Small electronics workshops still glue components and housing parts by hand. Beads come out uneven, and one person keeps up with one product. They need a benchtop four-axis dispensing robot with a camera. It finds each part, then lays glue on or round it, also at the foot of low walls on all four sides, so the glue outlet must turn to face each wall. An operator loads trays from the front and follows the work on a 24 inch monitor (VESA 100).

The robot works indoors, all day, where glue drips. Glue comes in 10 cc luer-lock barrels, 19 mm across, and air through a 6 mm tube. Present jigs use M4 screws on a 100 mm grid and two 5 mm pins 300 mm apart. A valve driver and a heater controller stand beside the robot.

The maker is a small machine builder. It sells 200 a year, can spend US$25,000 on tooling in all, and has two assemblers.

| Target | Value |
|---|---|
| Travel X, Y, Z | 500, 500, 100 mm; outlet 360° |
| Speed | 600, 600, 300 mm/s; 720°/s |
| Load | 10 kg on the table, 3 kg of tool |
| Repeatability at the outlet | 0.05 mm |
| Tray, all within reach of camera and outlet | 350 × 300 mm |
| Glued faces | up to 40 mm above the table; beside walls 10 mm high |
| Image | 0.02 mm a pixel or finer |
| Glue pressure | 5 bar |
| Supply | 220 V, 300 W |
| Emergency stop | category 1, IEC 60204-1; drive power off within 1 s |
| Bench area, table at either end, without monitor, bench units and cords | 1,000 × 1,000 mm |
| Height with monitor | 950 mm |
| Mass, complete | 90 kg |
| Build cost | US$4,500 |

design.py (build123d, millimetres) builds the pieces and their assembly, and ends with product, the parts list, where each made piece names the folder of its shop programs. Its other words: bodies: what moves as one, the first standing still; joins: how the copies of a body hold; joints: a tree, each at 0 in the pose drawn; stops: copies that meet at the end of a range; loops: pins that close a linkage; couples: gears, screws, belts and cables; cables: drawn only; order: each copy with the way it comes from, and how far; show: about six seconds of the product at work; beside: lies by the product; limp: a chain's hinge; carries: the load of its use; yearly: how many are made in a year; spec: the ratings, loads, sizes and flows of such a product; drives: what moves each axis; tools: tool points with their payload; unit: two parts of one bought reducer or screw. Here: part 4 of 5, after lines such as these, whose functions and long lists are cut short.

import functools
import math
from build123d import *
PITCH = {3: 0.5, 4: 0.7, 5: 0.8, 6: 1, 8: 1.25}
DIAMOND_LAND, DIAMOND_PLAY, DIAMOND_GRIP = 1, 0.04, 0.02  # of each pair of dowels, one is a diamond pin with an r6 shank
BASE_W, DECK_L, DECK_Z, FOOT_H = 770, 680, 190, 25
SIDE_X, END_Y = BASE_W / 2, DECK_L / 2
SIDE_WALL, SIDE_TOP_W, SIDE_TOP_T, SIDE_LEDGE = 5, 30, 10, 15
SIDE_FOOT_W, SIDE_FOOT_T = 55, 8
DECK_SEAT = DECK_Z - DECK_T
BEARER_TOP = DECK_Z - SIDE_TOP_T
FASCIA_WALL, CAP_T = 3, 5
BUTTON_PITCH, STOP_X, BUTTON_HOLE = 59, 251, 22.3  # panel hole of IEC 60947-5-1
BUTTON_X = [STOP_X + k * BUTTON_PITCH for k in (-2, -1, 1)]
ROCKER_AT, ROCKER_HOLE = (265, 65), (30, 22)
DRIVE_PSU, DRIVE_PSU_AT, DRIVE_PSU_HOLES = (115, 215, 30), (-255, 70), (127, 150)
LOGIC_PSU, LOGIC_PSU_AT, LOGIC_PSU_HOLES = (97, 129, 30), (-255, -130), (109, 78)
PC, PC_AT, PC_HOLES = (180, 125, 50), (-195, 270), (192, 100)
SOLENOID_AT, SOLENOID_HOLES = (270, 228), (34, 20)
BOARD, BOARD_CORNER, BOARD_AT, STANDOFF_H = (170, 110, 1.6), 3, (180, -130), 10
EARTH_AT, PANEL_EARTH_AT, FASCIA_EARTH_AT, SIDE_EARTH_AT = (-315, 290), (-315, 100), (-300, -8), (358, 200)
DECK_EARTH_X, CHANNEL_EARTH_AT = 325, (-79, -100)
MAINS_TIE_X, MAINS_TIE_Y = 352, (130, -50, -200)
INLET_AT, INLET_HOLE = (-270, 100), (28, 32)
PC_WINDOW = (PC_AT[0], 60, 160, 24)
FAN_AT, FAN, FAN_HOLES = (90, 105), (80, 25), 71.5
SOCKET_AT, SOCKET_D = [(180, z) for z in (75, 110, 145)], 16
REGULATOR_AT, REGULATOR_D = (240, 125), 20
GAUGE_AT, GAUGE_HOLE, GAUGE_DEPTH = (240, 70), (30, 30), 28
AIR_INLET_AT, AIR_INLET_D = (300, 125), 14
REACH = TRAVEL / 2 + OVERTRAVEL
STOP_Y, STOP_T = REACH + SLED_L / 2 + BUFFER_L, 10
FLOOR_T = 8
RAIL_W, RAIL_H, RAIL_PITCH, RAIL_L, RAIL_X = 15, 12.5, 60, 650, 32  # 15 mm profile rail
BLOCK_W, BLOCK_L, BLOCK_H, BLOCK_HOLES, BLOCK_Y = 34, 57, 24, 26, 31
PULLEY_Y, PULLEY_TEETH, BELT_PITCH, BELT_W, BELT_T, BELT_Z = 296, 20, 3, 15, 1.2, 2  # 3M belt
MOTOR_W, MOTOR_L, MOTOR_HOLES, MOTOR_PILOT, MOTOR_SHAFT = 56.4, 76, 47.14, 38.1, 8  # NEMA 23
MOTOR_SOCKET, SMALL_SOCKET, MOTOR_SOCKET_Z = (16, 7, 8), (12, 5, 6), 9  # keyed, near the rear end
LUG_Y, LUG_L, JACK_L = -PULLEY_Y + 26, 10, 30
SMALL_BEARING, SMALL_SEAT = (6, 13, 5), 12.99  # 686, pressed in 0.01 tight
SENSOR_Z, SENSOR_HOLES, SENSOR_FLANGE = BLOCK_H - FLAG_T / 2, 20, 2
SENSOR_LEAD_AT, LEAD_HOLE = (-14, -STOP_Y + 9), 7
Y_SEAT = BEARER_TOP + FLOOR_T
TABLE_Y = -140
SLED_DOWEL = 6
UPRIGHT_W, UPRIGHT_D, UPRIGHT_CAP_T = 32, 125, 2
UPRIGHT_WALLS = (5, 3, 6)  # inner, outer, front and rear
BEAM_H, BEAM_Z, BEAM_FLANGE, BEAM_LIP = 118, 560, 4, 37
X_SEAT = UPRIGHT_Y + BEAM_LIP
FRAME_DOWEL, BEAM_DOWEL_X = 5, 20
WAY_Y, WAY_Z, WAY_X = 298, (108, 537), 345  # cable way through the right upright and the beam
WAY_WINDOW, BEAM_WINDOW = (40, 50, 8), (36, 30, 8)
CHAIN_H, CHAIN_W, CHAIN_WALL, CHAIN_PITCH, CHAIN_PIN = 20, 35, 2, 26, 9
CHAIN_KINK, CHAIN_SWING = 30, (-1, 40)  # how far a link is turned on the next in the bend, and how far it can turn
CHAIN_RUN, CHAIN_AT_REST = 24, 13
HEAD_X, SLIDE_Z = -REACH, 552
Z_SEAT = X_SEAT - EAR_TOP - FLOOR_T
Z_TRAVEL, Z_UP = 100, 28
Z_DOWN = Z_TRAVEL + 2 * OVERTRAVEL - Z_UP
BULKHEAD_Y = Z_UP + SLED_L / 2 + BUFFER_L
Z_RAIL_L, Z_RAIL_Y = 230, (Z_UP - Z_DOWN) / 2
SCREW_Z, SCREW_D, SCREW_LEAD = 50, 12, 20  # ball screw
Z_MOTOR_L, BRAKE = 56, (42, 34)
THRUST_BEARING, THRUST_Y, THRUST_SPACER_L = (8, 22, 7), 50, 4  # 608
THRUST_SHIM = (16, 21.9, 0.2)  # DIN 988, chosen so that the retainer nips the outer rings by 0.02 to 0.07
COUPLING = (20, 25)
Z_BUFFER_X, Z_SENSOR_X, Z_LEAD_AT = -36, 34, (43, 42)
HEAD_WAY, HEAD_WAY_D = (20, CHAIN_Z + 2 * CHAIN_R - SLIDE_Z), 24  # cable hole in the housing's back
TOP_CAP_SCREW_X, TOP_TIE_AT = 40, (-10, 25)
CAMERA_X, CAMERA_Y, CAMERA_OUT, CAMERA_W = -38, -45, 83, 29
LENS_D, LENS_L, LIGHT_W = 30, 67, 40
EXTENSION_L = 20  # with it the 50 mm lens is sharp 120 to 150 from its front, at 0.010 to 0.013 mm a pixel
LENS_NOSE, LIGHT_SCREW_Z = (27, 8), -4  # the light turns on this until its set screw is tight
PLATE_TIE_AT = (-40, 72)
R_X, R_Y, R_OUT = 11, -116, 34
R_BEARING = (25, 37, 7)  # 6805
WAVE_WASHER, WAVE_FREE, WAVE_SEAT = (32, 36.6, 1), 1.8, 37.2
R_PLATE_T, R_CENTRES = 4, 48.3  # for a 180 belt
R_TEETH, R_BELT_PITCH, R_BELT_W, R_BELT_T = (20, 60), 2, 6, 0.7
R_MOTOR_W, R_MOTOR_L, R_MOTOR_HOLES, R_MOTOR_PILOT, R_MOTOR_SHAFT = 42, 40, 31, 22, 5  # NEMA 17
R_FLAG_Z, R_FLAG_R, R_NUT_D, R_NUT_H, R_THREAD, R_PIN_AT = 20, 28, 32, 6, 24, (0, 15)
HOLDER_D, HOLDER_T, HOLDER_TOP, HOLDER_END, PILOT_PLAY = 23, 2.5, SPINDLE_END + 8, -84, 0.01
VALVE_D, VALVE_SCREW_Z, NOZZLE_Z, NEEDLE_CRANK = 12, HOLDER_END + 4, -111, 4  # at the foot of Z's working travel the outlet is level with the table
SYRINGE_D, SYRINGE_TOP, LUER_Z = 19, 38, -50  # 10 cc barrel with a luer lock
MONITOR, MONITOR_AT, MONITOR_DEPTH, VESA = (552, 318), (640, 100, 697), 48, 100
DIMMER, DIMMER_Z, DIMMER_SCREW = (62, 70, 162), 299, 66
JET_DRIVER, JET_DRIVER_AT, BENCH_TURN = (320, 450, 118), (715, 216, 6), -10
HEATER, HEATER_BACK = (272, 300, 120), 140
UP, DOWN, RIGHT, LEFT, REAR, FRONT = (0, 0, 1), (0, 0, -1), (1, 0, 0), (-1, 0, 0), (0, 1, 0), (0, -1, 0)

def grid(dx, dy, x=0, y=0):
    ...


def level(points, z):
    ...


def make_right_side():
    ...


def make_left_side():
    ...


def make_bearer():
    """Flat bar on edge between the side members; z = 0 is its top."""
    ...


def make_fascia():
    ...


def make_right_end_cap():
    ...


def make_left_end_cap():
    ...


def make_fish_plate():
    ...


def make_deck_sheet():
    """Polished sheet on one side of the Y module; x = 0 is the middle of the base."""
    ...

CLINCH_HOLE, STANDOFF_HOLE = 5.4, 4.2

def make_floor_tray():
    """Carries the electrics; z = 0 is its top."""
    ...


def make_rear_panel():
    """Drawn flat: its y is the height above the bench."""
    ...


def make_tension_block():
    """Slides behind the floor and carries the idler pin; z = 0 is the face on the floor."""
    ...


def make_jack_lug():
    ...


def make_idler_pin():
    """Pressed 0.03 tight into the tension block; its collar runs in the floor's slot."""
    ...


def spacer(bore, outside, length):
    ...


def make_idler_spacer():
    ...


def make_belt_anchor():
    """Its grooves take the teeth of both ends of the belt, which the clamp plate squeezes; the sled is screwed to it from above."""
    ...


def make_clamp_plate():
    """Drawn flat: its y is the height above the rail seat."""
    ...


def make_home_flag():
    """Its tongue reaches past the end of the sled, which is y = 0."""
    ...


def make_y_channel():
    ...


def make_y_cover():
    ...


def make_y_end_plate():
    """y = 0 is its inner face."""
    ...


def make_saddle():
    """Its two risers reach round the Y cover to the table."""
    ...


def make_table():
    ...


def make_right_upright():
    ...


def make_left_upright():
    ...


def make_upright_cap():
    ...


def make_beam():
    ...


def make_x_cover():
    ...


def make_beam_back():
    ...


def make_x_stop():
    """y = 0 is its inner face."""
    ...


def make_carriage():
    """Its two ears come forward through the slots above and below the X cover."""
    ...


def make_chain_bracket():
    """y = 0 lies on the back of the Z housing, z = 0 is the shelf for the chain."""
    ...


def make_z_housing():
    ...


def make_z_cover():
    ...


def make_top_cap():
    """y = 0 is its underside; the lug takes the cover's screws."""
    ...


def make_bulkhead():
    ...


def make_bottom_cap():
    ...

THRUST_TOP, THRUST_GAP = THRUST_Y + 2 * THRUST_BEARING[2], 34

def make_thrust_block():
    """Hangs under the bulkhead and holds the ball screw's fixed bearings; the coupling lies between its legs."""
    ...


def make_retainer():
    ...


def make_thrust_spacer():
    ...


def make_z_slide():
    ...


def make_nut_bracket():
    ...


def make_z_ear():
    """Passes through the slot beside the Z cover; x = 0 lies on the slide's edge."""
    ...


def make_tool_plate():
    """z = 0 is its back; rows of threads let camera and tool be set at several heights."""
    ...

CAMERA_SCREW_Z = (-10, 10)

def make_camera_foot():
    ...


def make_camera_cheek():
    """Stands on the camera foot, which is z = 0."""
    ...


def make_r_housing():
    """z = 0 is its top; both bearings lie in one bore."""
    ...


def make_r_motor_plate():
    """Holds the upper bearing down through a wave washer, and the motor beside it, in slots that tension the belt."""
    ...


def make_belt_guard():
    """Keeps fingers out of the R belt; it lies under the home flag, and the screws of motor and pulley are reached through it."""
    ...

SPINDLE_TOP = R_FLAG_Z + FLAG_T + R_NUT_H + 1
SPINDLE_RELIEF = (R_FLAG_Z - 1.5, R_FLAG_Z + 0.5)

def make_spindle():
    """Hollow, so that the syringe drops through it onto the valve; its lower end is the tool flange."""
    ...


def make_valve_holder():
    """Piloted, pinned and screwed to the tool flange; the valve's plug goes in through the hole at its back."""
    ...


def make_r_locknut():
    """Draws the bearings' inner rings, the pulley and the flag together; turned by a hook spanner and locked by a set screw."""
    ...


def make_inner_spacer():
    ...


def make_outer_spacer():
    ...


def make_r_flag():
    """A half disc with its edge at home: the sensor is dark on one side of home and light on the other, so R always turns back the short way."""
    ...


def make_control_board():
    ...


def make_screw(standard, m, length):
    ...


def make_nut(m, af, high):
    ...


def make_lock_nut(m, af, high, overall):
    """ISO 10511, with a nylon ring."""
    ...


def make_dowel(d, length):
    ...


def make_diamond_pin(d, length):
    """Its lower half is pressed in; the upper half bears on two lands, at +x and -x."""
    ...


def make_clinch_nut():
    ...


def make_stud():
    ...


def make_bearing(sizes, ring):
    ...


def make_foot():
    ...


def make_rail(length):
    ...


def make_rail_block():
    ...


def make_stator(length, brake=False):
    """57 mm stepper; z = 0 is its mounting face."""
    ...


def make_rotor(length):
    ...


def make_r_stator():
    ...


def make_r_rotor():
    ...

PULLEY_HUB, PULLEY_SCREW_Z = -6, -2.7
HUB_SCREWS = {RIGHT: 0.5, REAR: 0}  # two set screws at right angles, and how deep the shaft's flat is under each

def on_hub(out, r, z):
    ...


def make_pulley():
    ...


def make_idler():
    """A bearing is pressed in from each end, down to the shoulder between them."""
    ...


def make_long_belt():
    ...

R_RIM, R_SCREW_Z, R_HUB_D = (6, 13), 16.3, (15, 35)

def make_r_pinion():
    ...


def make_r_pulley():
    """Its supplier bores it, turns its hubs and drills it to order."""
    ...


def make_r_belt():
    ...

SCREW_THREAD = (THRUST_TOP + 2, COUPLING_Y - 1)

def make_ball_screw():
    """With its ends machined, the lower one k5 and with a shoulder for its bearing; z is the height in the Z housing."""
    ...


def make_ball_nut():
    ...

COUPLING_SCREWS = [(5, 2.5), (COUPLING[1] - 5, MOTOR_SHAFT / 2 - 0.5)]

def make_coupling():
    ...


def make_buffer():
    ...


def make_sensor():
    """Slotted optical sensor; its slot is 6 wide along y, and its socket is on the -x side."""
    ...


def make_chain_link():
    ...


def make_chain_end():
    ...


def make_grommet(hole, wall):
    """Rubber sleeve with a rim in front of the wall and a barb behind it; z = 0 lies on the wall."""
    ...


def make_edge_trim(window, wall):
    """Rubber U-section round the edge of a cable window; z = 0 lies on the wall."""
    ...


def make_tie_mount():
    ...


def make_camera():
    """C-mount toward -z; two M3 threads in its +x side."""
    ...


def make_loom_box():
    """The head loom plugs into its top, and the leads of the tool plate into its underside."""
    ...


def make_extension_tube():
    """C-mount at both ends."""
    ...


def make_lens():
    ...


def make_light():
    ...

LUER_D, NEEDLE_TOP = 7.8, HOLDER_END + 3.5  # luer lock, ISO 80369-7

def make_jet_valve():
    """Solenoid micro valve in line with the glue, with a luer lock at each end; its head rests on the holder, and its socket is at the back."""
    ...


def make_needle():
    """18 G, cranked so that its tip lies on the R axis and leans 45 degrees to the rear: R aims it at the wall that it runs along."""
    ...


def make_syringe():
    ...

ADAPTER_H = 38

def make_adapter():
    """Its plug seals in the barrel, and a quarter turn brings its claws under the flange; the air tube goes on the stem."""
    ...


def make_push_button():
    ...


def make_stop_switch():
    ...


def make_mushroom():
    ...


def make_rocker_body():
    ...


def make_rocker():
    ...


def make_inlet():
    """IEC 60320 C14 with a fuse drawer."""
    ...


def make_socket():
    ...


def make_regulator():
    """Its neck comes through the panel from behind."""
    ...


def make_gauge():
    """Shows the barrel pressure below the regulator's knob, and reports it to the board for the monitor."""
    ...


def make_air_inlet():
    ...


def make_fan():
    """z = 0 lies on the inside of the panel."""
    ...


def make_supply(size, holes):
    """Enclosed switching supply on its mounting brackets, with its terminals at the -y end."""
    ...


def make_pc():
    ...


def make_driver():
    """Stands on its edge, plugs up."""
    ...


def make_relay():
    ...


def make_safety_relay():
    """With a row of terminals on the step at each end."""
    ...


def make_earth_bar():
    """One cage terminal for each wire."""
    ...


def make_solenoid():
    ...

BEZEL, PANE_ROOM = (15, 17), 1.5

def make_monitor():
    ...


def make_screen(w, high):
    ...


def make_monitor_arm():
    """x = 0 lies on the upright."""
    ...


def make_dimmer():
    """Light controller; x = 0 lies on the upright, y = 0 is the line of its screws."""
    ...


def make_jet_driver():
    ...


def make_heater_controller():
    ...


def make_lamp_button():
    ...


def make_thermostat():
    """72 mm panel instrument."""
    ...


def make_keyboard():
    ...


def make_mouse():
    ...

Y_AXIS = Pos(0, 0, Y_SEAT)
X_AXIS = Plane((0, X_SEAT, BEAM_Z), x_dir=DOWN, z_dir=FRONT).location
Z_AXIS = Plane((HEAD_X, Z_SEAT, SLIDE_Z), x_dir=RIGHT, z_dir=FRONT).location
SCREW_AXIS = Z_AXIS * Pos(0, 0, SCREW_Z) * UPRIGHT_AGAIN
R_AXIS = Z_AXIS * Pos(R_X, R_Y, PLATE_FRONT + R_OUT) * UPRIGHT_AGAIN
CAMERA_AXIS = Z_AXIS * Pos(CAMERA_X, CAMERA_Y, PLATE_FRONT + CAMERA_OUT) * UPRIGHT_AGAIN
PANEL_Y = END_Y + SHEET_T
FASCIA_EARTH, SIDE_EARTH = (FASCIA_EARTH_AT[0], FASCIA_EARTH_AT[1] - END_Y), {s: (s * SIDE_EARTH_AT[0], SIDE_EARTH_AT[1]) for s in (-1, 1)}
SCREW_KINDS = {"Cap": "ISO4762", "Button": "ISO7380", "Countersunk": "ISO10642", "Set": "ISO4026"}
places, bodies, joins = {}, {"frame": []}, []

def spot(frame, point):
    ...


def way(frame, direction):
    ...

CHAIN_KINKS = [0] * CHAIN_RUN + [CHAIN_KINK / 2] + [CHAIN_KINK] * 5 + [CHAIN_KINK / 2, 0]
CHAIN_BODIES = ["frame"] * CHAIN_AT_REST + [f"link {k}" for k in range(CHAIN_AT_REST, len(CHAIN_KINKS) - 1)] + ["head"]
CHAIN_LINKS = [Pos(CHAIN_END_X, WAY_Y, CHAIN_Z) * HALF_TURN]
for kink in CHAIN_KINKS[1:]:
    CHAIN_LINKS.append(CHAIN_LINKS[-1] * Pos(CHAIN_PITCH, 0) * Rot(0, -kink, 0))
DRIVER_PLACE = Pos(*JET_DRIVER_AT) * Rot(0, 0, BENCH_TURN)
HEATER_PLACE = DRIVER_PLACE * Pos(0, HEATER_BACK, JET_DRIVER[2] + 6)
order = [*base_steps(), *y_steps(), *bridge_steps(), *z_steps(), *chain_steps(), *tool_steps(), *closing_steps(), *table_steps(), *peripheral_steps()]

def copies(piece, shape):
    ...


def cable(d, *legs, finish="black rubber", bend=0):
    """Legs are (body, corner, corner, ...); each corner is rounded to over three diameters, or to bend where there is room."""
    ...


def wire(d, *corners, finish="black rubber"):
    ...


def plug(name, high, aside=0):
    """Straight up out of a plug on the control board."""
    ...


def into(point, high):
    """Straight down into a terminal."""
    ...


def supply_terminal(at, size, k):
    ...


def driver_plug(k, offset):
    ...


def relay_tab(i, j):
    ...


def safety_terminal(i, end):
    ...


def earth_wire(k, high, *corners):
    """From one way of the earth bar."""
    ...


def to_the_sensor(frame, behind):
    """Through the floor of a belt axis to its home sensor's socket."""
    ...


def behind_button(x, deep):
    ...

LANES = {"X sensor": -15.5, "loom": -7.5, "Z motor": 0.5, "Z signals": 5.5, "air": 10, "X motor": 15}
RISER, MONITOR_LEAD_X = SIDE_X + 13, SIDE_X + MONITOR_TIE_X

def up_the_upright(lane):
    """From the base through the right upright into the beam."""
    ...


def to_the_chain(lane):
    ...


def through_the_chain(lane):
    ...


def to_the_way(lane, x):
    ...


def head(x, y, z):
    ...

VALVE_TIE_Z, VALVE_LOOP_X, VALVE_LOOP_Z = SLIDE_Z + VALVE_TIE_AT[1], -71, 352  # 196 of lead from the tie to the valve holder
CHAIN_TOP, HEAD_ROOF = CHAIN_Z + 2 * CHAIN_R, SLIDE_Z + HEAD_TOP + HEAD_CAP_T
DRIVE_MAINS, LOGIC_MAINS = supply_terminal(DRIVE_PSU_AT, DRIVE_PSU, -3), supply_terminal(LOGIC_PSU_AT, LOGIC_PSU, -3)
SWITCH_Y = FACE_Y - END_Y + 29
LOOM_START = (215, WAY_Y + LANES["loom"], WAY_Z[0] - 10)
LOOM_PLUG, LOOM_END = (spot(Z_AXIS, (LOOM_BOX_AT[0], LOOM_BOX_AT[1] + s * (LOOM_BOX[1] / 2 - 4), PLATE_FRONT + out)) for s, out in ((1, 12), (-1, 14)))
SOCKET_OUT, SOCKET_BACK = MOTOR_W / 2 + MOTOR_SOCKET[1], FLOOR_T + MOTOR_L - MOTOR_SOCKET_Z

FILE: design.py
BRAKE_SOCKET = spot(Z_AXIS, (SMALL_SOCKET[0] / 2, BULKHEAD_Y + STOP_T + Z_MOTOR_L + BRAKE[1] / 2, SCREW_Z - BRAKE[0] / 2 - 3))
BROWN, EARTH, RED, GREY, TUBE = "#6b3a1e plastic", "#7fa82a plastic", "red plastic", "grey plastic", "#b8bcc0 plastic"
TWO_CORES = ((-1.25, RED), (1.25, "black rubber"))
FAN_CORES = ((-1, RED), (1, "black rubber"))  # AWG 26, into a JST PH plug


def to_the_bench(k, unit, x, depth, high):
    """From a socket in the rear panel, along the bench, to the back of a bench unit."""
    (socket_x, z), behind = SOCKET_AT[k], 760 + 10 * k
    back, clear = (spot(unit, (x, depth + more, high)) for more in (0, 45 + 8 * k))
    return wire(6, (socket_x, PANEL_Y + 2, z), (socket_x, 420 + 25 * k, z), (socket_x, 520 + 25 * k, 3), (socket_x, behind, 3), (clear[0], behind, 3), clear, back)


cables = [
    # mains
    wire(6, (INLET_AT[0] - 7, PANEL_Y - 30, INLET_AT[1] + 2), (INLET_AT[0] - 7, 260, 102), (-MAINS_TIE_X, 200, 90), (-MAINS_TIE_X, 165, 40), (-MAINS_TIE_X, -230, 40), (-320, -250, 70),
         (ROCKER_AT[0] - 6, -250, 70), (ROCKER_AT[0] - 6, SWITCH_Y, 70), finish=BROWN),
    wire(6, (ROCKER_AT[0] + 6, SWITCH_Y, 60), (ROCKER_AT[0] + 6, -240, 60), (LOGIC_MAINS[0], -240, 70), *into(LOGIC_MAINS, 70), finish=BROWN),
    wire(5, *into(LOGIC_MAINS, 105)[::-1], *into(relay_tab(-1, 1), 105), finish=BROWN),
    wire(5, *into(relay_tab(1, 1), 114)[::-1], *into(DRIVE_MAINS, 114), finish=BROWN),
    # earth
    wire(3, (INLET_AT[0], PANEL_Y - 30, INLET_AT[1] + 10), (INLET_AT[0], 290, 110), (EARTH_AT[0] + 4, EARTH_AT[1], 100), (EARTH_AT[0] + 4, EARTH_AT[1], FOOT_H + 1.2), finish=EARTH),
    earth_wire(0, 84, (EARTH_AT[0], 215, 84), *into((EARTH_AT[0], EARTH_AT[1] - 4, FOOT_H + 5.2), 84)),
    earth_wire(1, 90, (PANEL_EARTH_AT[0], 230, 90), (PANEL_EARTH_AT[0], END_Y - 22, PANEL_EARTH_AT[1] - 4), (PANEL_EARTH_AT[0], END_Y - 1, PANEL_EARTH_AT[1] - 4)),
    earth_wire(2, 62, *into((SIDE_EARTH[-1][0], SIDE_EARTH[-1][1] + 4, FOOT_H + SIDE_FOOT_T + 1), 62)),
    earth_wire(3, 90, (40, -60, 90), (40, 185, 90), *into((SIDE_EARTH[1][0], SIDE_EARTH[1][1] + 4, FOOT_H + SIDE_FOOT_T + 1), 90)),
    earth_wire(4, 78, *into(supply_terminal(DRIVE_PSU_AT, DRIVE_PSU, -1), 78)),
    *[earth_wire(k, 158, *into((s * (DECK_EARTH_X - 4), 0, DECK_SEAT - 1.2), 158)) for k, s in ((5, -1), (6, 1))],
    earth_wire(7, 150, *into((CHANNEL_EARTH_AT[0], CHANNEL_EARTH_AT[1] - 4, BEARER_TOP - 1.2), 150)),
    earth_wire(8, 95, *into(supply_terminal(LOGIC_PSU_AT, LOGIC_PSU, -1), 95)),
    earth_wire(9, 82, *into((FASCIA_EARTH[0], FASCIA_EARTH[1] + 4, FOOT_H + FASCIA_WALL + 1), 82)),
    # 48 V and 24 V
    *[wire(4, *into(supply_terminal(DRIVE_PSU_AT, DRIVE_PSU, 2 + k % 2), 135 + 5 * k)[::-1], *into(driver_plug(k, 18), 135 + 5 * k), finish=RED) for k in range(4)],
    wire(4, *into(supply_terminal(LOGIC_PSU_AT, LOGIC_PSU, 2), 75)[::-1], *plug("24 V", 75)[::-1], finish=RED),
    wire(4, *into(supply_terminal(LOGIC_PSU_AT, LOGIC_PSU, 3), 70)[::-1], (-170, -186, 70), (-170, 150, 45), (-170, PC_AT[1] - PC[1] / 2, 45), finish=RED),
    # control board
    *[wire(4, *plug(f"{axis} driver", 135), *into(driver_plug(k, -28), 135), finish=GREY) for k, axis in enumerate("YXZR")],
    wire(3, *plug("relay", 100), *into(relay_tab(1, -1), 100), finish=GREY),
    wire(4, *plug("safety", 122), *into(safety_terminal(1.5, -1), 122), finish=GREY),
    wire(4, *behind_button(STOP_X, 48), (0, -240, 115), *into(safety_terminal(0.5, -1), 125), finish=GREY),
    wire(3, *behind_button(BUTTON_X[2], 36), (0, -250, 110), *into(safety_terminal(-0.5, -1), 128), finish=GREY),
    wire(3, *into(relay_tab(-1, -1), 120)[::-1], *into(safety_terminal(-1.5, 1), 120), finish=GREY),
    *[wire(3, *plug(name, 110), *behind_button(x, 36)[::-1], finish=GREY) for name, x in zip(("start", "pause"), BUTTON_X)],
    wire(3, *plug("pressure", 54), (306, -177, 54), (306, 262, 62), (GAUGE_AT[0] + 10, 285, 62), (GAUGE_AT[0] + 10, PANEL_Y - GAUGE_DEPTH, 62), finish=GREY),
    wire(4, *plug("PC", 65), (-30, -120, 65), (-30, 180, 45), (-135, 180, 45), (-135, PC_AT[1] - PC[1] / 2, 45), finish=GREY),
    *[wire(2, *plug("solenoid", 110 + k, k), (SOLENOID_AT[0], -60, 110 + k), *into((SOLENOID_AT[0], SOLENOID_AT[1] + k, FOOT_H + 58), 110 + k), finish=colour) for k, colour in TWO_CORES],
    *[wire(1.3, *plug("fan", 70 + k, k), (280, -120, 70 + k), (280, 160, 95 + k), (FAN_AT[0], 250, FAN_AT[1] + k), (FAN_AT[0], END_Y - FAN[1] + 1, FAN_AT[1] + k), finish=colour) for k, colour in FAN_CORES],
    wire(3, *plug("trigger", 65), (286, -136, 65), (286, 160, 90), (SOCKET_AT[0][0], 265, SOCKET_AT[0][1]), (SOCKET_AT[0][0], PANEL_Y - 14, SOCKET_AT[0][1]), finish=GREY),
    wire(4, *plug("light", 60), (300, -152, 60), (300, 260, 80), (300, WAY_Y, WAY_Z[0] + 8), (RISER + 6, WAY_Y, WAY_Z[0] + 8), (RISER + 6, WAY_Y, DIMMER_Z), (SIDE_X + UPRIGHT_W, WAY_Y, DIMMER_Z), finish=GREY),
    # Y and X
    wire(5, *into(driver_plug(0, 36), 135)[::-1], (60, 160, 112), (0, 215, Y_SEAT - SOCKET_BACK), (0, PULLEY_Y - SOCKET_OUT, Y_SEAT - SOCKET_BACK)),
    wire(3, *plug("Y home", 118), (-40, -260, 118), *to_the_sensor(Y_AXIS, 45), finish=GREY),
    wire(5, *into(driver_plug(1, 36), 135)[::-1], (150, 160, 112), (150, 280, 98), (330, 280, 98), to_the_way("X motor", 352), *up_the_upright("X motor"),
         (WAY_X + 15, WAY_Y + LANES["X motor"] + 6, BEAM_Z), (PULLEY_Y + SOCKET_OUT, X_SEAT + SOCKET_BACK, BEAM_Z)),
    wire(3, *plug("X home", 90), (312, -83, 90), to_the_way("X sensor", 312), *up_the_upright("X sensor"), (WAY_X, WAY_Y + LANES["X sensor"], BEAM_Z + 35), (-250, WAY_Y + LANES["X sensor"], BEAM_Z + 35),
         *to_the_sensor(X_AXIS, 35), finish=GREY),
    # Z motor, brake and sensor
    cable(5, ("frame", *into(driver_plug(2, 36), 135)[::-1], (235, 160, 112), (235, 230, 112), to_the_way("Z motor", 235), *to_the_chain("Z motor")),
          *through_the_chain("Z motor"), ("head", head(14, WAY_Y + LANES["Z motor"], CHAIN_TOP), head(14, 184, CHAIN_TOP), head(6, Z_SEAT - SCREW_Z + SOCKET_OUT - 2, CHAIN_TOP - 14))),
    cable(4, ("frame", *plug("Z signals", 100), (318, -83, 100), to_the_way("Z signals", 318), *to_the_chain("Z signals")),
          *through_the_chain("Z signals"), ("head", head(25, WAY_Y + LANES["Z signals"], CHAIN_TOP), head(25, 180, CHAIN_TOP), BRAKE_SOCKET), finish=GREY),
    cable(3, ("head", BRAKE_SOCKET, head(Z_LEAD_AT[0], Z_SEAT - Z_LEAD_AT[1], CHAIN_TOP + 20), spot(Z_AXIS, (Z_LEAD_AT[0], BULKHEAD_Y - 14, Z_LEAD_AT[1])),
              spot(Z_AXIS, (Z_SENSOR_X + 7, BULKHEAD_Y - 2, SENSOR_Z + 2))), finish=GREY),
    # the head loom, and the leads that enter and leave it
    wire(4, *into(driver_plug(3, 36), 135)[::-1], (195, 160, 112), (195, LOOM_START[1], LOOM_START[2]), LOOM_START),
    wire(3, *plug("R home", 120), (268, -83, 120), (268, 160, 120), (190, 240, 105), (190, LOOM_START[1], LOOM_START[2]), LOOM_START, finish=GREY),
    wire(4, (PC_AT[0] + PC[0] / 2, LOOM_START[1], 50), (160, LOOM_START[1], 50), (185, LOOM_START[1], LOOM_START[2]), LOOM_START),
    *[wire(3, (x, PANEL_Y - 14, z), (x, LOOM_START[1], z), (x + 15, LOOM_START[1], LOOM_START[2]), LOOM_START) for x, z in SOCKET_AT[1:]],
    wire(3, (SIDE_X + UPRIGHT_W, WAY_Y - 4, DIMMER_Z), (RISER + 9, WAY_Y - 4, DIMMER_Z), (RISER + 9, WAY_Y - 4, 89), (260, WAY_Y - 4, 89), (225, 262, 89), (185, 262, 92), (185, *LOOM_START[1:]), LOOM_START),
    cable(10, ("frame", LOOM_START, *to_the_chain("loom")),
          *through_the_chain("loom"), ("head", head(35, WAY_Y + LANES["loom"], CHAIN_TOP), head(35, 245, HEAD_ROOF + 10), head(35, Z_SEAT - TOP_TIE_AT[1], HEAD_ROOF + 9),
           head(-65, Z_SEAT - TOP_TIE_AT[1], HEAD_ROOF + 9), head(-160, 130, HEAD_ROOF), head(-130, 75, 745)),
          ("slide", head(-62, 62, 685), head(PLATE_TIE_AT[0], 78, SLIDE_Z + PLATE_TIE_AT[1] + 12), LOOM_PLUG)),
    cable(5, ("slide", LOOM_END, head(-38, 70, 562), head(-35, 7, 556), spot(CAMERA_AXIS, (4, 0, 26)))),
    cable(4, ("slide", LOOM_END, head(-44, 70, 562), head(-47, 7, 558), spot(CAMERA_AXIS, (-9, 0, 30)))),
    cable(3, ("slide", LOOM_END, head(-44, 70, 565), head(-70, 40, 535), head(-73, 25, 450), head(-108, -19, 372), head(-45, -27, 399),
              spot(CAMERA_AXIS, (10, -23, -16 - EXTENSION_L - LENS_L - 5))), bend=14),
    cable(4, ("slide", LOOM_END, head(-38, 62, 535), head(-38, 62, 475), head(-77, 56, 462), head(-77, 56, 405), spot(R_AXIS, (-R_CENTRES - R_MOTOR_W / 2 - SMALL_SOCKET[1], 0, MOTOR_SOCKET_Z - R_MOTOR_L)))),
    cable(3, ("slide", LOOM_END, head(-33, 70, 535), head(-33, 70, 478), head(-15, 87, 465), spot(R_AXIS, (-7, R_OUT - 2, R_FLAG_Z + 1))), finish=GREY),
    cable(2.5, ("slide", LOOM_END, head(-43, 72, 535), head(-43, 72, 478), head(-30, 84, 460), head(-16, 84, 448), head(-16, 84, VALVE_TIE_Z),
                head(VALVE_LOOP_X, 84, VALVE_TIE_Z), head(VALVE_LOOP_X, 82, VALVE_LOOP_Z), head(R_X, 99, VALVE_LOOP_Z)),
          ("spindle", spot(R_AXIS, (0, 16, VALVE_SCREW_Z)), spot(R_AXIS, (0, VALVE_D / 2, VALVE_SCREW_Z))), bend=35),
    # air
    wire(4, (AIR_INLET_AT[0], PANEL_Y - 16, AIR_INLET_AT[1]), (AIR_INLET_AT[0], PANEL_Y - 28, AIR_INLET_AT[1]), (REGULATOR_AT[0] + 24, PANEL_Y - 28, REGULATOR_AT[1]), finish=TUBE),
    wire(4, (REGULATOR_AT[0] - 24, PANEL_Y - 28, REGULATOR_AT[1]), (200, PANEL_Y - 28, REGULATOR_AT[1]), (200, 270, REGULATOR_AT[1]), (200, 270, FOOT_H + 16), (SOLENOID_AT[0], 270, FOOT_H + 16),
         (SOLENOID_AT[0], SOLENOID_AT[1] + 27, FOOT_H + 16), finish=TUBE),
    wire(4, (REGULATOR_AT[0], PANEL_Y - 47, REGULATOR_AT[1]), (REGULATOR_AT[0], 272, REGULATOR_AT[1]), (GAUGE_AT[0], 272, GAUGE_AT[1]), (GAUGE_AT[0], PANEL_Y - GAUGE_DEPTH - 8, GAUGE_AT[1]), finish=TUBE),
    cable(4, ("frame", (SOLENOID_AT[0], SOLENOID_AT[1] - 27, FOOT_H + 16), (SOLENOID_AT[0], 165, FOOT_H + 16), (324, 165, FOOT_H + 16), to_the_way("air", 324), *to_the_chain("air")),
          *through_the_chain("air"), ("head", head(45, WAY_Y + LANES["air"], CHAIN_TOP), head(45, 245, HEAD_ROOF + 4), head(35, 165, HEAD_ROOF + 8), head(-38, 148, HEAD_ROOF + 23), head(-98, 120, 740)),
          ("slide", head(-112, 85, 622), head(-50, 72, 628), head(R_X, 56, 600)), ("spindle", spot(R_AXIS, (0, 0, SYRINGE_TOP + ADAPTER_H))), finish=TUBE, bend=40),
    # trigger to the valve driver, its output to the valve, and the heater with its sensor
    to_the_bench(0, DRIVER_PLACE, -110, JET_DRIVER[1], 50), to_the_bench(1, DRIVER_PLACE, -70, JET_DRIVER[1], 50), to_the_bench(2, HEATER_PLACE, -30, HEATER[1], 50),
    # monitor
    wire(6, (PC_AT[0] + 52, PC_AT[1] + PC[1] / 2 - 8, PC_WINDOW[1]), (PC_AT[0] + 52, 385, PC_WINDOW[1]), (MONITOR_LEAD_X, 385, PC_WINDOW[1]), (MONITOR_LEAD_X, END_Y + 7, 140),
         (MONITOR_LEAD_X, END_Y + 7, 570), (450, END_Y + 7, 585), (540, 235, 585), (560, 200, 640), (560, MONITOR_AT[1] + MONITOR_DEPTH, 640)),
]


if __name__ == "__main__":
    assembly = Compound(children=[
        *copies("Bearer", make_bearer()),  # Bearer
        *copies("Left side", make_left_side()),  # Left side
        *copies("Dowel 5x10", make_dowel(FRAME_DOWEL, 10)),  # Dowel 5x10
        *copies("Diamond pin 5x10", make_diamond_pin(FRAME_DOWEL, 10)),  # Diamond pin 5x10
        *copies("Toothed washer", spacer(4.3, 8, 0.8)),  # Toothed washer
        *copies("Earth tag", spacer(4.3, 9, 0.8)),  # Earth tag
        *copies("Nut M4", make_nut(4, 7, 3.2)),  # Nut M4
        *copies("Right side", make_right_side()),  # Right side
        *copies("Tie mount", make_tie_mount()),  # Tie mount
        *copies("Fascia", make_fascia()),  # Fascia
        *copies("Push button", make_push_button()),  # Push button
        *copies("Button nut", make_nut(22, 25, 3)),  # Button nut
        *copies("Stop legend", spacer(BUTTON_HOLE, 46, 1)),  # Stop legend
        *copies("Stop switch", make_stop_switch()),  # Stop switch
        *copies("Mushroom", make_mushroom()),  # Mushroom
        *copies("Mains switch", make_rocker_body()),  # Mains switch
        *copies("Rocker", make_rocker()),  # Rocker
        *copies("Left end cap", make_left_end_cap()),  # Left end cap
        *copies("Fish plate", make_fish_plate()),  # Fish plate
        *copies("Right end cap", make_right_end_cap()),  # Right end cap
        *copies("Y channel", make_y_channel()),  # Y channel
        *copies("Rail", make_rail(RAIL_L)),  # Rail
        *copies("Grommet", make_grommet(LEAD_HOLE, FLOOR_T)),  # Grommet
        *copies("Rail block", make_rail_block()),  # Rail block
        *copies("Stator", make_stator(MOTOR_L)),  # Stator
        *copies("Rotor", make_rotor(MOTOR_L)),  # Rotor
        *copies("Pulley", make_pulley()),  # Pulley
        *copies("Tension block", make_tension_block()),  # Tension block
        *copies("Idler pin", make_idler_pin()),  # Idler pin
        *copies("Jack lug", make_jack_lug()),  # Jack lug
        *copies("Idler", make_idler()),  # Idler
        *copies("Inner ring 686", make_bearing(SMALL_BEARING, "inner")),  # Inner ring 686
        *copies("Outer ring 686", make_bearing(SMALL_BEARING, "outer")),  # Outer ring 686
        *copies("Idler spacer", make_idler_spacer()),  # Idler spacer
        *copies("Long belt", make_long_belt()),  # Long belt
        *copies("Belt anchor", make_belt_anchor()),  # Belt anchor
        *copies("Clamp plate", make_clamp_plate()),  # Clamp plate
        *copies("Saddle", make_saddle()),  # Saddle
        *copies("Home flag", make_home_flag()),  # Home flag
        *copies("Y end plate", make_y_end_plate()),  # Y end plate
        *copies("Buffer", make_buffer()),  # Buffer
        *copies("Home sensor", make_sensor()),  # Home sensor
        *copies("Y cover", make_y_cover()),  # Y cover
        *copies("Beam", make_beam()),  # Beam
        *copies("Carriage", make_carriage()),  # Carriage
        *copies("X stop", make_x_stop()),  # X stop
        *copies("Beam trim", make_edge_trim(BEAM_WINDOW, BEAM_FLANGE)),  # Beam trim
        *copies("Dowel 6x16", make_dowel(SLED_DOWEL, 16)),  # Dowel 6x16
        *copies("Dowel 6x12", make_dowel(SLED_DOWEL, 12)),  # Dowel 6x12
        *copies("Diamond pin 6x16", make_diamond_pin(SLED_DOWEL, 16)),  # Diamond pin 6x16
        *copies("Diamond pin 6x12", make_diamond_pin(SLED_DOWEL, 12)),  # Diamond pin 6x12
        *copies("Right upright", make_right_upright()),  # Right upright
        *copies("Base trim", make_edge_trim(WAY_WINDOW, SIDE_WALL + UPRIGHT_WALLS[0])),  # Base trim
        *copies("Upright trim", make_edge_trim(WAY_WINDOW, UPRIGHT_WALLS[0])),  # Upright trim
        *copies("Nut M8", make_nut(8, 13, 6.8)),  # Nut M8
        *copies("Left upright", make_left_upright()),  # Left upright
        *copies("Upright cap", make_upright_cap()),  # Upright cap
        *copies("X cover", make_x_cover()),  # X cover
        *copies("Z housing", make_z_housing()),  # Z housing
        *copies("Z rail", make_rail(Z_RAIL_L)),  # Z rail
        *copies("Head grommet", make_grommet(HEAD_WAY_D, FLOOR_T)),  # Head grommet
        *copies("Z slide", make_z_slide()),  # Z slide
        *copies("Z ear", make_z_ear()),  # Z ear
        *copies("Thrust block", make_thrust_block()),  # Thrust block
        *copies("Thrust shim", spacer(*THRUST_SHIM)),  # Thrust shim
        *copies("Inner ring 608", make_bearing(THRUST_BEARING, "inner")),  # Inner ring 608
        *copies("Outer ring 608", make_bearing(THRUST_BEARING, "outer")),  # Outer ring 608
        *copies("Retainer", make_retainer()),  # Retainer
        *copies("Ball screw", make_ball_screw()),  # Ball screw
        *copies("Ball nut", make_ball_nut()),  # Ball nut
        *copies("Nut bracket", make_nut_bracket()),  # Nut bracket
        *copies("Thrust spacer", make_thrust_spacer()),  # Thrust spacer
        *copies("Screw locknut", make_lock_nut(8, 13, 6.8, 9.2)),  # Screw locknut
        *copies("Coupling", make_coupling()),  # Coupling
        *copies("Bulkhead", make_bulkhead()),  # Bulkhead
        *copies("Brake stator", make_stator(Z_MOTOR_L, brake=True)),  # Brake stator
        *copies("Brake rotor", make_rotor(Z_MOTOR_L)),  # Brake rotor
        *copies("Bulkhead grommet", make_grommet(LEAD_HOLE, STOP_T)),  # Bulkhead grommet
        *copies("Bottom cap", make_bottom_cap()),  # Bottom cap
        *copies("Top cap", make_top_cap()),  # Top cap
        *copies("Z cover", make_z_cover()),  # Z cover
        *copies("Chain end", make_chain_end()),  # Chain end
        *copies("Chain link", make_chain_link()),  # Chain link
        *copies("Chain bracket", make_chain_bracket()),  # Chain bracket
        *copies("Lock nut M4", make_lock_nut(4, 7, 3.2, 5)),  # Lock nut M4
        *copies("Beam back", make_beam_back()),  # Beam back
        *copies("R housing", make_r_housing()),  # R housing
        *copies("Inner ring 6805", make_bearing(R_BEARING, "inner")),  # Inner ring 6805
        *copies("Outer ring 6805", make_bearing(R_BEARING, "outer")),  # Outer ring 6805
        *copies("Outer spacer", make_outer_spacer()),  # Outer spacer
        *copies("Inner spacer", make_inner_spacer()),  # Inner spacer
        *copies("Spindle", make_spindle()),  # Spindle
        *copies("Wave washer", spacer(*WAVE_WASHER)),  # Wave washer
        *copies("R motor plate", make_r_motor_plate()),  # R motor plate
        *copies("R stator", make_r_stator()),  # R stator
        *copies("R rotor", make_r_rotor()),  # R rotor
        *copies("R pinion", make_r_pinion()),  # R pinion
        *copies("R pulley", make_r_pulley()),  # R pulley
        *copies("Dowel 2x6", make_dowel(2, 6)),  # Dowel 2x6
        *copies("R flag", make_r_flag()),  # R flag
        *copies("R locknut", make_r_locknut()),  # R locknut
        *copies("R belt", make_r_belt()),  # R belt
        *copies("Belt guard", make_belt_guard()),  # Belt guard
        *copies("Tool plate", make_tool_plate()),  # Tool plate
        *copies("Loom box", make_loom_box()),  # Loom box
        *copies("Camera foot", make_camera_foot()),  # Camera foot
        *copies("Camera cheek", make_camera_cheek()),  # Camera cheek
        *copies("Camera", make_camera()),  # Camera
        *copies("Extension tube", make_extension_tube()),  # Extension tube
        *copies("Lens", make_lens()),  # Lens
        *copies("Light", make_light()),  # Light
        *copies("Valve holder", make_valve_holder()),  # Valve holder
        *copies("Jet valve", make_jet_valve()),  # Jet valve
        *copies("Needle", make_needle()),  # Needle
        *copies("Syringe", make_syringe()),  # Syringe
        *copies("Syringe adapter", make_adapter()),  # Syringe adapter
        *copies("Floor tray", make_floor_tray()),  # Floor tray
        *copies("Clinch nut", make_clinch_nut()),  # Clinch nut
        *copies("Standoff", spacer(3, STANDOFF_HOLE, STANDOFF_H)),  # Standoff
        *copies("Earth stud", make_stud()),  # Earth stud
        *copies("Drive supply", make_supply(DRIVE_PSU, DRIVE_PSU_HOLES)),  # Drive supply
        *copies("Logic supply", make_supply(LOGIC_PSU, LOGIC_PSU_HOLES)),  # Logic supply
        *copies("Vision PC", make_pc()),  # Vision PC
        *copies("Solenoid", make_solenoid()),  # Solenoid
        *copies("Driver", make_driver()),  # Driver
        *copies("Stop relay", make_relay()),  # Stop relay
        *copies("Safety relay", make_safety_relay()),  # Safety relay
        *copies("Earth bar", make_earth_bar()),  # Earth bar
        *copies("Control board", make_control_board()),  # Control board
        *copies("Rear panel", make_rear_panel()),  # Rear panel
        *copies("Mains inlet", make_inlet()),  # Mains inlet
        *copies("Fan", make_fan()),  # Fan
        *copies("Socket", make_socket()),  # Socket
        *copies("Socket nut", make_nut(SOCKET_D, 19, 3)),  # Socket nut
        *copies("Air inlet", make_air_inlet()),  # Air inlet
        *copies("Air inlet nut", make_nut(AIR_INLET_D, 17, 3)),  # Air inlet nut

        *copies("Regulator", make_regulator()),  # Regulator
        *copies("Regulator nut", make_nut(REGULATOR_D, 24, 3)),  # Regulator nut
        *copies("Pressure gauge", make_gauge()),  # Pressure gauge
        *copies("Deck sheet", make_deck_sheet()),  # Deck sheet
        *copies("Foot", make_foot()),  # Foot
        *copies("Table", make_table()),  # Table
        *copies("Monitor arm", make_monitor_arm()),  # Monitor arm
        *copies("Light controller", make_dimmer()),  # Light controller
        *copies("Monitor", make_monitor()),  # Monitor
        *copies("Monitor screen", make_screen(MONITOR[0] - 2 * (BEZEL[0] + PANE_ROOM), MONITOR[1] - sum(BEZEL) - 2 * PANE_ROOM)),  # Monitor screen
        *copies("Jet driver", make_jet_driver()),  # Jet driver
        *copies("Driver display", make_screen(139, 75)),  # Driver display
        *copies("Run button", make_lamp_button()),  # Run button
        *copies("Purge button", make_lamp_button()),  # Purge button
        *copies("Heater controller", make_heater_controller()),  # Heater controller
        *copies("Thermostat", make_thermostat()),  # Thermostat
        *copies("Thermostat display", make_screen(62, 42)),  # Thermostat display
        *copies("Keyboard", make_keyboard()),  # Keyboard
        *copies("Mouse", make_mouse()),  # Mouse
        *copies("Button screw M3x6", make_screw("ISO7380", 3, 6)),  # Button screw M3x6
        *copies("Button screw M3x8", make_screw("ISO7380", 3, 8)),  # Button screw M3x8
        *copies("Button screw M3x10", make_screw("ISO7380", 3, 10)),  # Button screw M3x10
        *copies("Button screw M3x16", make_screw("ISO7380", 3, 16)),  # Button screw M3x16
        *copies("Button screw M4x8", make_screw("ISO7380", 4, 8)),  # Button screw M4x8
        *copies("Button screw M4x10", make_screw("ISO7380", 4, 10)),  # Button screw M4x10
        *copies("Button screw M4x12", make_screw("ISO7380", 4, 12)),  # Button screw M4x12
        *copies("Button screw M4x16", make_screw("ISO7380", 4, 16)),  # Button screw M4x16
        *copies("Button screw M4x35", make_screw("ISO7380", 4, 35)),  # Button screw M4x35
        *copies("Button screw M6x16", make_screw("ISO7380", 6, 16)),  # Button screw M6x16
        *copies("Cap screw M3x12", make_screw("ISO4762", 3, 12)),  # Cap screw M3x12
        *copies("Cap screw M4x10", make_screw("ISO4762", 4, 10)),  # Cap screw M4x10
        *copies("Cap screw M4x12", make_screw("ISO4762", 4, 12)),  # Cap screw M4x12
        *copies("Cap screw M4x14", make_screw("ISO4762", 4, 14)),  # Cap screw M4x14
        *copies("Cap screw M4x16", make_screw("ISO4762", 4, 16)),  # Cap screw M4x16
        *copies("Cap screw M4x20", make_screw("ISO4762", 4, 20)),  # Cap screw M4x20
        *copies("Cap screw M4x30", make_screw("ISO4762", 4, JACK_L)),  # Cap screw M4x30
        *copies("Cap screw M4x35", make_screw("ISO4762", 4, 35)),  # Cap screw M4x35
        *copies("Cap screw M5x12", make_screw("ISO4762", 5, 12)),  # Cap screw M5x12
        *copies("Cap screw M5x16", make_screw("ISO4762", 5, 16)),  # Cap screw M5x16
        *copies("Cap screw M8x20", make_screw("ISO4762", 8, 20)),  # Cap screw M8x20
        *copies("Countersunk screw M3x10", make_screw("ISO10642", 3, 10)),  # Countersunk screw M3x10
        *copies("Countersunk screw M3x16", make_screw("ISO10642", 3, 16)),  # Countersunk screw M3x16
        *copies("Countersunk screw M4x12", make_screw("ISO10642", 4, 12)),  # Countersunk screw M4x12
        *copies("Countersunk screw M4x16", make_screw("ISO10642", 4, 16)),  # Countersunk screw M4x16
        *copies("Countersunk screw M5x16", make_screw("ISO10642", 5, 16)),  # Countersunk screw M5x16
        *copies("Countersunk screw M6x20", make_screw("ISO10642", 6, 20)),  # Countersunk screw M6x20
        *copies("Set screw M3x4", make_screw("ISO4026", 3, 4)),  # Set screw M3x4
        *copies("Set screw M3x5", make_screw("ISO4026", 3, 5)),  # Set screw M3x5
        *copies("Set screw M3x6", make_screw("ISO4026", 3, 6)),  # Set screw M3x6
        *copies("Set screw M4x6", make_screw("ISO4026", 4, 6)),  # Set screw M4x6
    ])


def made(material, finish, *names, **more):
    return {name: {"folder": name.lower().replace(" ", "_"), "material": material, "finish": finish} | more for name in names}


def bought(what, material, finish, grams=None, threads=()):
    piece = {"bought": what, "material": material, "finish": finish}
    return piece | ({"grams": grams} if grams else {}) | ({"threads": list(threads)} if threads else {})


def thread(d, start, end, male=False, pitch=None):
    return {"male": male, "d": d, "pitch": pitch or PITCH[d], "from": list(start), "to": list(end)}


def tapped(points, out, m, depth):
    return [thread(m, p, Vector(p) - Vector(out) * depth) for p in points]


def hub_threads(r, z):
    return [thread(3, on_hub(out, r, z), on_hub(out, r - 5, z)) for out in HUB_SCREWS]


def on_axis(d, z0, z1, pitch, male=False):
    return [thread(d, (0, 0, z0), (0, 0, z1), male, pitch)]


def panel_ring(d, pitch):
    return bought(f"panel nut M{d}x{pitch}", "brass", "nickel", threads=on_axis(d, 0, 3, pitch))


ANODISED, STEEL, BLACK = "aluminium", "steel", "black plastic"
RAIL_SET, MOTOR_57 = "profile rail 15 with carriage blocks", "stepper motor 57 x 76, 2 N m, 48 V 4 A"
BRAKE_MOTOR, MOTOR_42 = "stepper motor 57 x 56, 1.2 N m, 48 V 3 A, with 24 V power-off brake of 1 N m", "stepper motor 42 x 40, 0.4 N m, 48 V 1.5 A"
BALL_SCREW, STOP_BUTTON, MAINS_SWITCH = "ball screw 12 x 20 lead", "emergency stop button 22, latching, 2 NC, 24 V", "rocker switch, two-pole, 250 V 16 A"
SCREEN, VALVE_DRIVER, HEAT_CONTROL = "24 inch LCD monitor", "jet valve driver", "two-zone heater controller"

pieces = {
    **made("aluminium 6063-T6", ANODISED, "Left side", "Right side", "Fascia", "Y channel", "Y cover", "Left upright", "Right upright", "Beam", "X cover", "Z housing", "Z cover"),
    **made("aluminium 6061-T6", ANODISED, "Bearer", "Left end cap", "Right end cap", "Fish plate", "Tension block", "Jack lug", "Belt anchor", "Y end plate", "Saddle", "Table", "X stop", "Carriage",
           "Top cap", "Bulkhead", "Bottom cap", "Thrust block", "Z slide", "Nut bracket", "Z ear", "Tool plate", "Camera foot", "Camera cheek", "R housing", "R motor plate", "Inner spacer", "Outer spacer"),
    **made("aluminium 5052-H32", ANODISED, "Upright cap", "Beam back", "Floor tray"),
    **made("stainless steel 304", "stainless steel", "Deck sheet", "Clamp plate", "Home flag", "R flag", "Retainer"),
    **made("stainless steel 303", "stainless steel", "Idler pin", "Idler spacer", "Thrust spacer", "Valve holder"),
    **made("stainless steel 303", "stainless steel", "Spindle", threads=on_axis(R_THREAD, SPINDLE_RELIEF[1], SPINDLE_TOP, 1, male=True)),
    **made("aluminium 6061-T6", ANODISED, "R locknut", threads=on_axis(R_THREAD, 0, R_NUT_H, 1)),
    **made("PA12", "white plastic", "Belt guard"),
    **made("steel DC01", "light grey paint", "Rear panel"),
    **made("steel DC01", "black paint", "Chain bracket"),
    **made("FR4", "green plastic", "Control board"),
    **{name: {"bought": f"{SCREW_KINDS[name.split()[0]]} {name.split()[2]}"} for name in places if " screw M" in name},
    **{f"{ring} ring {size}": {"bought": f"BEARING {size}"} for ring in ("Inner", "Outer") for size in (686, 608, 6805)},
    "Nut M4": {"bought": "ISO4032 M4"}, "Nut M8": {"bought": "ISO4032 M8"}, "Lock nut M4": {"bought": "ISO10511 M4"}, "Screw locknut": {"bought": "ISO10511 M8x1"},
    **{f"Dowel {size}": {"bought": f"ISO2338 {size}"} for size in ("2x6", "5x10", "6x12", "6x16")},
    **{f"Diamond pin {size}": bought(f"diamond dowel pin {size}, hardened and ground, shank r6, head {DIAMOND_PLAY} under", STEEL, STEEL) for size in ("5x10", "6x12", "6x16")},
    "Thrust shim": bought("shim ring DIN 988 16 x 22, 0.2 to 0.5 to suit", STEEL, STEEL),
    "Wave washer": bought(f"wave washer for a 37 bearing, three waves of 0.5 strip, {WAVE_FREE} high when free, 56 N at {WAVE_WASHER[2]}", "spring steel", STEEL),
    "Clinch nut": {"bought": "CLINCH M4"}, "Standoff": {"bought": f"STANDOFF M3x{STANDOFF_H}"}, "Earth stud": {"bought": "STUD M4x12"},
    "Earth tag": bought("ring terminal M4, protective earth", "copper", "tin"),
    "Toothed washer": bought("toothed lock washer DIN 6797 M4", "spring steel", "zinc steel"),
    **{name: bought(f"rubber grommet for a {hole} hole in a {wall} wall", "rubber", "black rubber")
       for name, hole, wall in (("Grommet", LEAD_HOLE, FLOOR_T), ("Bulkhead grommet", LEAD_HOLE, STOP_T), ("Head grommet", HEAD_WAY_D, FLOOR_T))},
    **{name: bought(f"rubber edge trim for a {wall} wall", "rubber", "black rubber")
       for name, wall in (("Base trim", SIDE_WALL + UPRIGHT_WALLS[0]), ("Upright trim", UPRIGHT_WALLS[0]), ("Beam trim", BEAM_FLANGE))},
    "Foot": bought("levelling foot 44, M8, with rubber pad", STEEL, "chrome", 90, on_axis(8, 15, 42, 1.25, male=True)),
    "Rail": bought(RAIL_SET, STEEL, STEEL, 815), "Z rail": bought(RAIL_SET, STEEL, STEEL, 290),
    "Rail block": bought(RAIL_SET, STEEL, STEEL, 150, tapped(level(grid(BLOCK_HOLES, BLOCK_HOLES), BLOCK_H), UP, 4, 6)),
    "Stator": bought(MOTOR_57, STEEL, "black paint", 800), "Rotor": bought(MOTOR_57, STEEL, STEEL, 300),
    "Brake stator": bought(BRAKE_MOTOR, STEEL, "black paint", 750), "Brake rotor": bought(BRAKE_MOTOR, STEEL, STEEL, 210),
    "R stator": bought(MOTOR_42, STEEL, "black paint", 220, tapped(level(grid(R_MOTOR_HOLES, R_MOTOR_HOLES), 0), UP, 3, 5)), "R rotor": bought(MOTOR_42, STEEL, STEEL, 60),
    "Pulley": bought("timing pulley 3M, 20 teeth, bore 8", "aluminium", ANODISED, threads=hub_threads(9, PULLEY_SCREW_Z)),
    "Idler": bought("toothed idler pulley 3M, 20 teeth, for two 686 bearings", "aluminium", ANODISED),
    "Long belt": bought("timing belt 3M x 15, steel cords, 1245 long", "TPU", BLACK),
    "R pinion": bought("timing pulley 2GT, 20 teeth, bore 5", "aluminium", ANODISED, threads=hub_threads(R_HUB_D[0] / 2, R_SCREW_Z)),
    "R pulley": bought("timing pulley 2GT, 60 teeth, bore 25", "aluminium", ANODISED, threads=tapped([(0, -R_HUB_D[1] / 2, R_SCREW_Z)], FRONT, 3, 5)),
    "R belt": bought("timing belt 2GT x 6, 180 long", "rubber", "black rubber"),
    "Ball screw": bought(BALL_SCREW, STEEL, STEEL, 190, on_axis(8, *SCREW_THREAD, 1, male=True)), "Ball nut": bought(BALL_SCREW, STEEL, STEEL, 115),
    "Coupling": bought("flexible shaft coupling 6 to 8", "aluminium", ANODISED, threads=tapped([(COUPLING[0] / 2, 0, z) for z, _ in COUPLING_SCREWS], RIGHT, 4, 6)),
    "Buffer": bought("polyurethane buffer 15 x 15, Shore 95 A, on a 2 steel base with M4 stud", "TPU", "#c8862a plastic", threads=on_axis(4, 0, -5, 0.7, male=True)),
    "Home sensor": bought("slotted optical sensor 24 V", "PC", BLACK),
    **dict.fromkeys(("Chain end", "Chain link"), bought("cable chain 16 x 27, R38, with snap-open cross bars", "PA6", BLACK)), "Tie mount": bought("cable tie mount", "PA6", BLACK),
    "Camera": bought("CCD camera 1.3 MP, C-mount, USB 5 V", "aluminium", "#2f4472 paint", 60, on_axis(25.4, -16, -11, 0.794) + tapped([(CAMERA_W / 2, y, 0) for y in CAMERA_SCREW_Z], RIGHT, 3, 5)),
    "Extension tube": bought(f"C-mount extension tube {EXTENSION_L}", "aluminium", "black paint", threads=on_axis(25.4, 0, 4, 0.794, male=True) + on_axis(25.4, -EXTENSION_L, 5 - EXTENSION_L, 0.794)),
    "Lens": bought("C-mount lens 50 mm", "aluminium", "black paint", 115, on_axis(25.4, 0, 4, 0.794, male=True)),
    "Light": bought("LED ring light 24 V 3 W in a square case", "aluminium", "black paint", 80, tapped([(-LIGHT_W / 2, 0, LIGHT_SCREW_Z)], LEFT, 3, 6.5)),
    "Loom box": bought("junction box with keyed sockets, 24 ways", "PA6", BLACK, 25),
    "Jet valve": bought("in-line solenoid micro jet valve 24 V with heater", "stainless steel", "stainless steel", 25,
                        on_axis(LUER_D, LUER_Z, LUER_Z - 5, 2.5, male=True) + on_axis(LUER_D, HOLDER_END, NEEDLE_TOP, 2.5)),
    "Needle": bought("dispensing needle 18 G, luer lock, cranked to 45 degrees", "stainless steel", "stainless steel", threads=on_axis(LUER_D, NEEDLE_TOP, HOLDER_END, 2.5, male=True)),
    "Syringe": bought("syringe barrel 10 cc, luer lock", "PP", "clear", threads=on_axis(LUER_D, LUER_Z, LUER_Z - 5, 2.5)),
    "Syringe adapter": bought("syringe adapter 10 cc with swivel", "acetal", "#1f6b3a plastic"),
    "Push button": bought("metal push button 22, 24 V", "stainless steel", "chrome", 45, on_axis(22, 0, -14, 1, male=True)), "Button nut": panel_ring(22, 1),
    "Stop switch": bought(STOP_BUTTON, "PA6", BLACK, threads=on_axis(22, 0, -14, 1, male=True)), "Mushroom": bought(STOP_BUTTON, "PA6", "#c0181e plastic"),
    "Stop legend": bought("emergency stop legend disc", "ABS", "#f0c020 plastic"),
    "Mains switch": bought(MAINS_SWITCH, "PA6", BLACK), "Rocker": bought(MAINS_SWITCH, "PC", "#8c1018 plastic"),
    "Mains inlet": bought("IEC C14 inlet 250 V with 4 A fuse", "PA6", BLACK),
    "Socket": bought("circular socket GX16", "zinc", "nickel", 15, on_axis(SOCKET_D, 0, -10, 1, male=True)), "Socket nut": panel_ring(SOCKET_D, 1),
    "Air inlet": bought("bulkhead push fitting, reducing 6 to 4", "brass", "nickel", threads=on_axis(AIR_INLET_D, 0, -16, 1, male=True)), "Air inlet nut": panel_ring(AIR_INLET_D, 1),
    "Regulator": bought("air regulator 0 to 7 bar", "aluminium", "dark grey plastic", 90, on_axis(REGULATOR_D, -1, 8, 1, male=True)), "Regulator nut": panel_ring(REGULATOR_D, 1),
    "Solenoid": bought("3/2 solenoid valve 24 V 2.5 W, vents without power", "aluminium", "dark grey plastic", 90),
    "Pressure gauge": bought("digital pressure gauge 0 to 10 bar, 24 V, output 1 to 5 V", "PBT-GF30", "light grey plastic", 45),
    "Fan": bought("fan 80, 24 V 2 W", "PBT-GF30", BLACK, 80),
    "Drive supply": bought("power supply 230 V to 48 V 350 W", "aluminium", ANODISED, 800),
    "Logic supply": bought("power supply 230 V to 24 V 100 W", "aluminium", ANODISED, 370),
    "Vision PC": bought("fanless industrial PC 24 V 30 W", "aluminium", "dark grey paint", 1100),
    "Driver": bought("microstepping driver 48 V 5.6 A, with enable input and ready output", "aluminium", "black paint", 230),
    "Stop relay": bought("force-guided power relay, coil 24 V, two poles 250 V 20 A and a mirror contact", "PC", BLACK, 90),
    "Safety relay": bought("safety relay 24 V, two channels, monitored reset, instant and delayed contacts 6 A", "PC", "#e0b818 plastic", 230),
    "Earth bar": bought("earth terminal bar, 10 ways", "brass", "nickel"),
    "Monitor": bought(SCREEN, "ABS", "#3a3a3c plastic", 3000, tapped([(x, MONITOR_DEPTH, z) for x, z in grid(VESA, VESA)], REAR, 4, 10)), "Monitor screen": bought(SCREEN, "glass", "#141414 plastic", 400),
    "Monitor arm": bought("wall arm for a monitor, VESA 100", STEEL, "black paint", 1300),
    "Light controller": bought("LED light controller 24 V", STEEL, "#2c2c2e paint", 450),
    "Jet driver": bought(VALVE_DRIVER, STEEL, "#46505a paint", 4200), "Driver display": bought(VALVE_DRIVER, "glass", "#0a0e16 plastic"),
    "Run button": bought(VALVE_DRIVER, "PC", "#2f9a3c plastic"), "Purge button": bought(VALVE_DRIVER, "PC", "#e07818 plastic"),
    "Heater controller": bought(HEAT_CONTROL, STEEL, "#123f80 paint", 2200), "Thermostat": bought(HEAT_CONTROL, "ABS", "#d0d0d0 plastic"),
    "Thermostat display": bought(HEAT_CONTROL, "glass", "#6a4c40 plastic"),
    "Keyboard": bought("cordless keyboard", "ABS", BLACK, 350), "Mouse": bought("cordless mouse", "ABS", "#14141c plastic", 80),
}


def joint(name, kind, on, moves, frame, point, axis, span=None):
    return {"name": name, "type": kind, "on": on, "moves": moves, "at": spot(frame, point), "axis": way(frame, axis)} | ({"range": span} if span else {})


def traverse(start, end, seconds, **others):
    count, kinks = abs(end - start), CHAIN_KINKS + [0] * CHAIN_RUN
    for n in range(1, count + 1):
        station = start + n * (end - start) // count
        links = {CHAIN_BODIES[k]: kinks[k + station] - kinks[k] for k in range(CHAIN_AT_REST + 1, len(CHAIN_KINKS) - 2)}
        axes = {name: round(a + (b - a) * n / count, 1) for name, (a, b) in others.items()}
        yield {"move": {"x": 2 * CHAIN_PITCH * station} | axes | links, "seconds": round(seconds / count, 2), "steady": True}


BELT_RATIO = 360 / (PULLEY_TEETH * BELT_PITCH)  # degrees of the motor for a millimetre

product = {
    "name": "Four-axis CCD vision dispensing robot 551R",
    "yearly": 200,
    "pieces": pieces,
    "bodies": bodies,
    # Screws in the moving bodies are set with medium threadlocker, and the dowels with retaining compound; neither is listed
    "joins": joins,
    "joints": [
        joint("y", "slide", "frame", "table", Y_AXIS, (0, TABLE_Y, RAIL_H), REAR, [-REACH - TABLE_Y, REACH - TABLE_Y]),
        joint("x", "slide", "frame", "head", X_AXIS, (0, HEAD_X, RAIL_H), REAR, [0, 2 * REACH]),
        joint("z", "slide", "head", "slide", Z_AXIS, (0, 0, RAIL_H), REAR, [-Z_DOWN, Z_UP]),
        joint("r", "hinge", "slide", "spindle", R_AXIS, (0, 0, 0), UP, [-180, 180]),
        *[joint(f"{name} {part}", "hinge", "frame", f"{name} {body}", frame, (0, s * PULLEY_Y, 10), UP)
          for name, frame in (("y", Y_AXIS), ("x", X_AXIS)) for part, body, s in (("motor", "rotor", 1), ("idler", "idler", -1))],
        joint("z motor", "hinge", "head", "z rotor", SCREW_AXIS, (0, 0, THRUST_TOP), UP),
        joint("r motor", "hinge", "slide", "r rotor", R_AXIS, (-R_CENTRES, 0, 0), UP),
        *[joint(body, "hinge", before, body, link, (0, 0, 0), FRONT, [limit - kink for limit in CHAIN_SWING]) | {"limp": True}
          for link, kink, before, body in list(zip(CHAIN_LINKS[1:], CHAIN_KINKS[1:], CHAIN_BODIES, CHAIN_BODIES[1:]))[CHAIN_AT_REST - 1:-1]],
    ],
    "loops": [{"between": CHAIN_BODIES[-2:], "at": spot(CHAIN_LINKS[-1], (0, 0, 0)), "axis": list(REAR)}],
    "couples": [
        *[{"follows": f"{name} motor", "drive": name, "ratio": BELT_RATIO, "between": [f"Belt anchor-{k}", f"Pulley-{k}"], "belt": f"Long belt-{k}"} for k, name in ((1, "y"), (2, "x"))],
        *[{"follows": f"{name} idler", "drive": f"{name} motor", "between": [f"Idler-{k}", f"Pulley-{k}"], "belt": f"Long belt-{k}"} for k, name in ((1, "y"), (2, "x"))],
        {"follows": "z motor", "drive": "z", "ratio": -360 / SCREW_LEAD, "between": ["Ball screw-1", "Ball nut-1"], "unit": True},
        {"follows": "r motor", "drive": "r", "ratio": R_TEETH[1] / R_TEETH[0], "between": ["R pinion-1", "R pulley-1"], "belt": "R belt-1"},
    ],
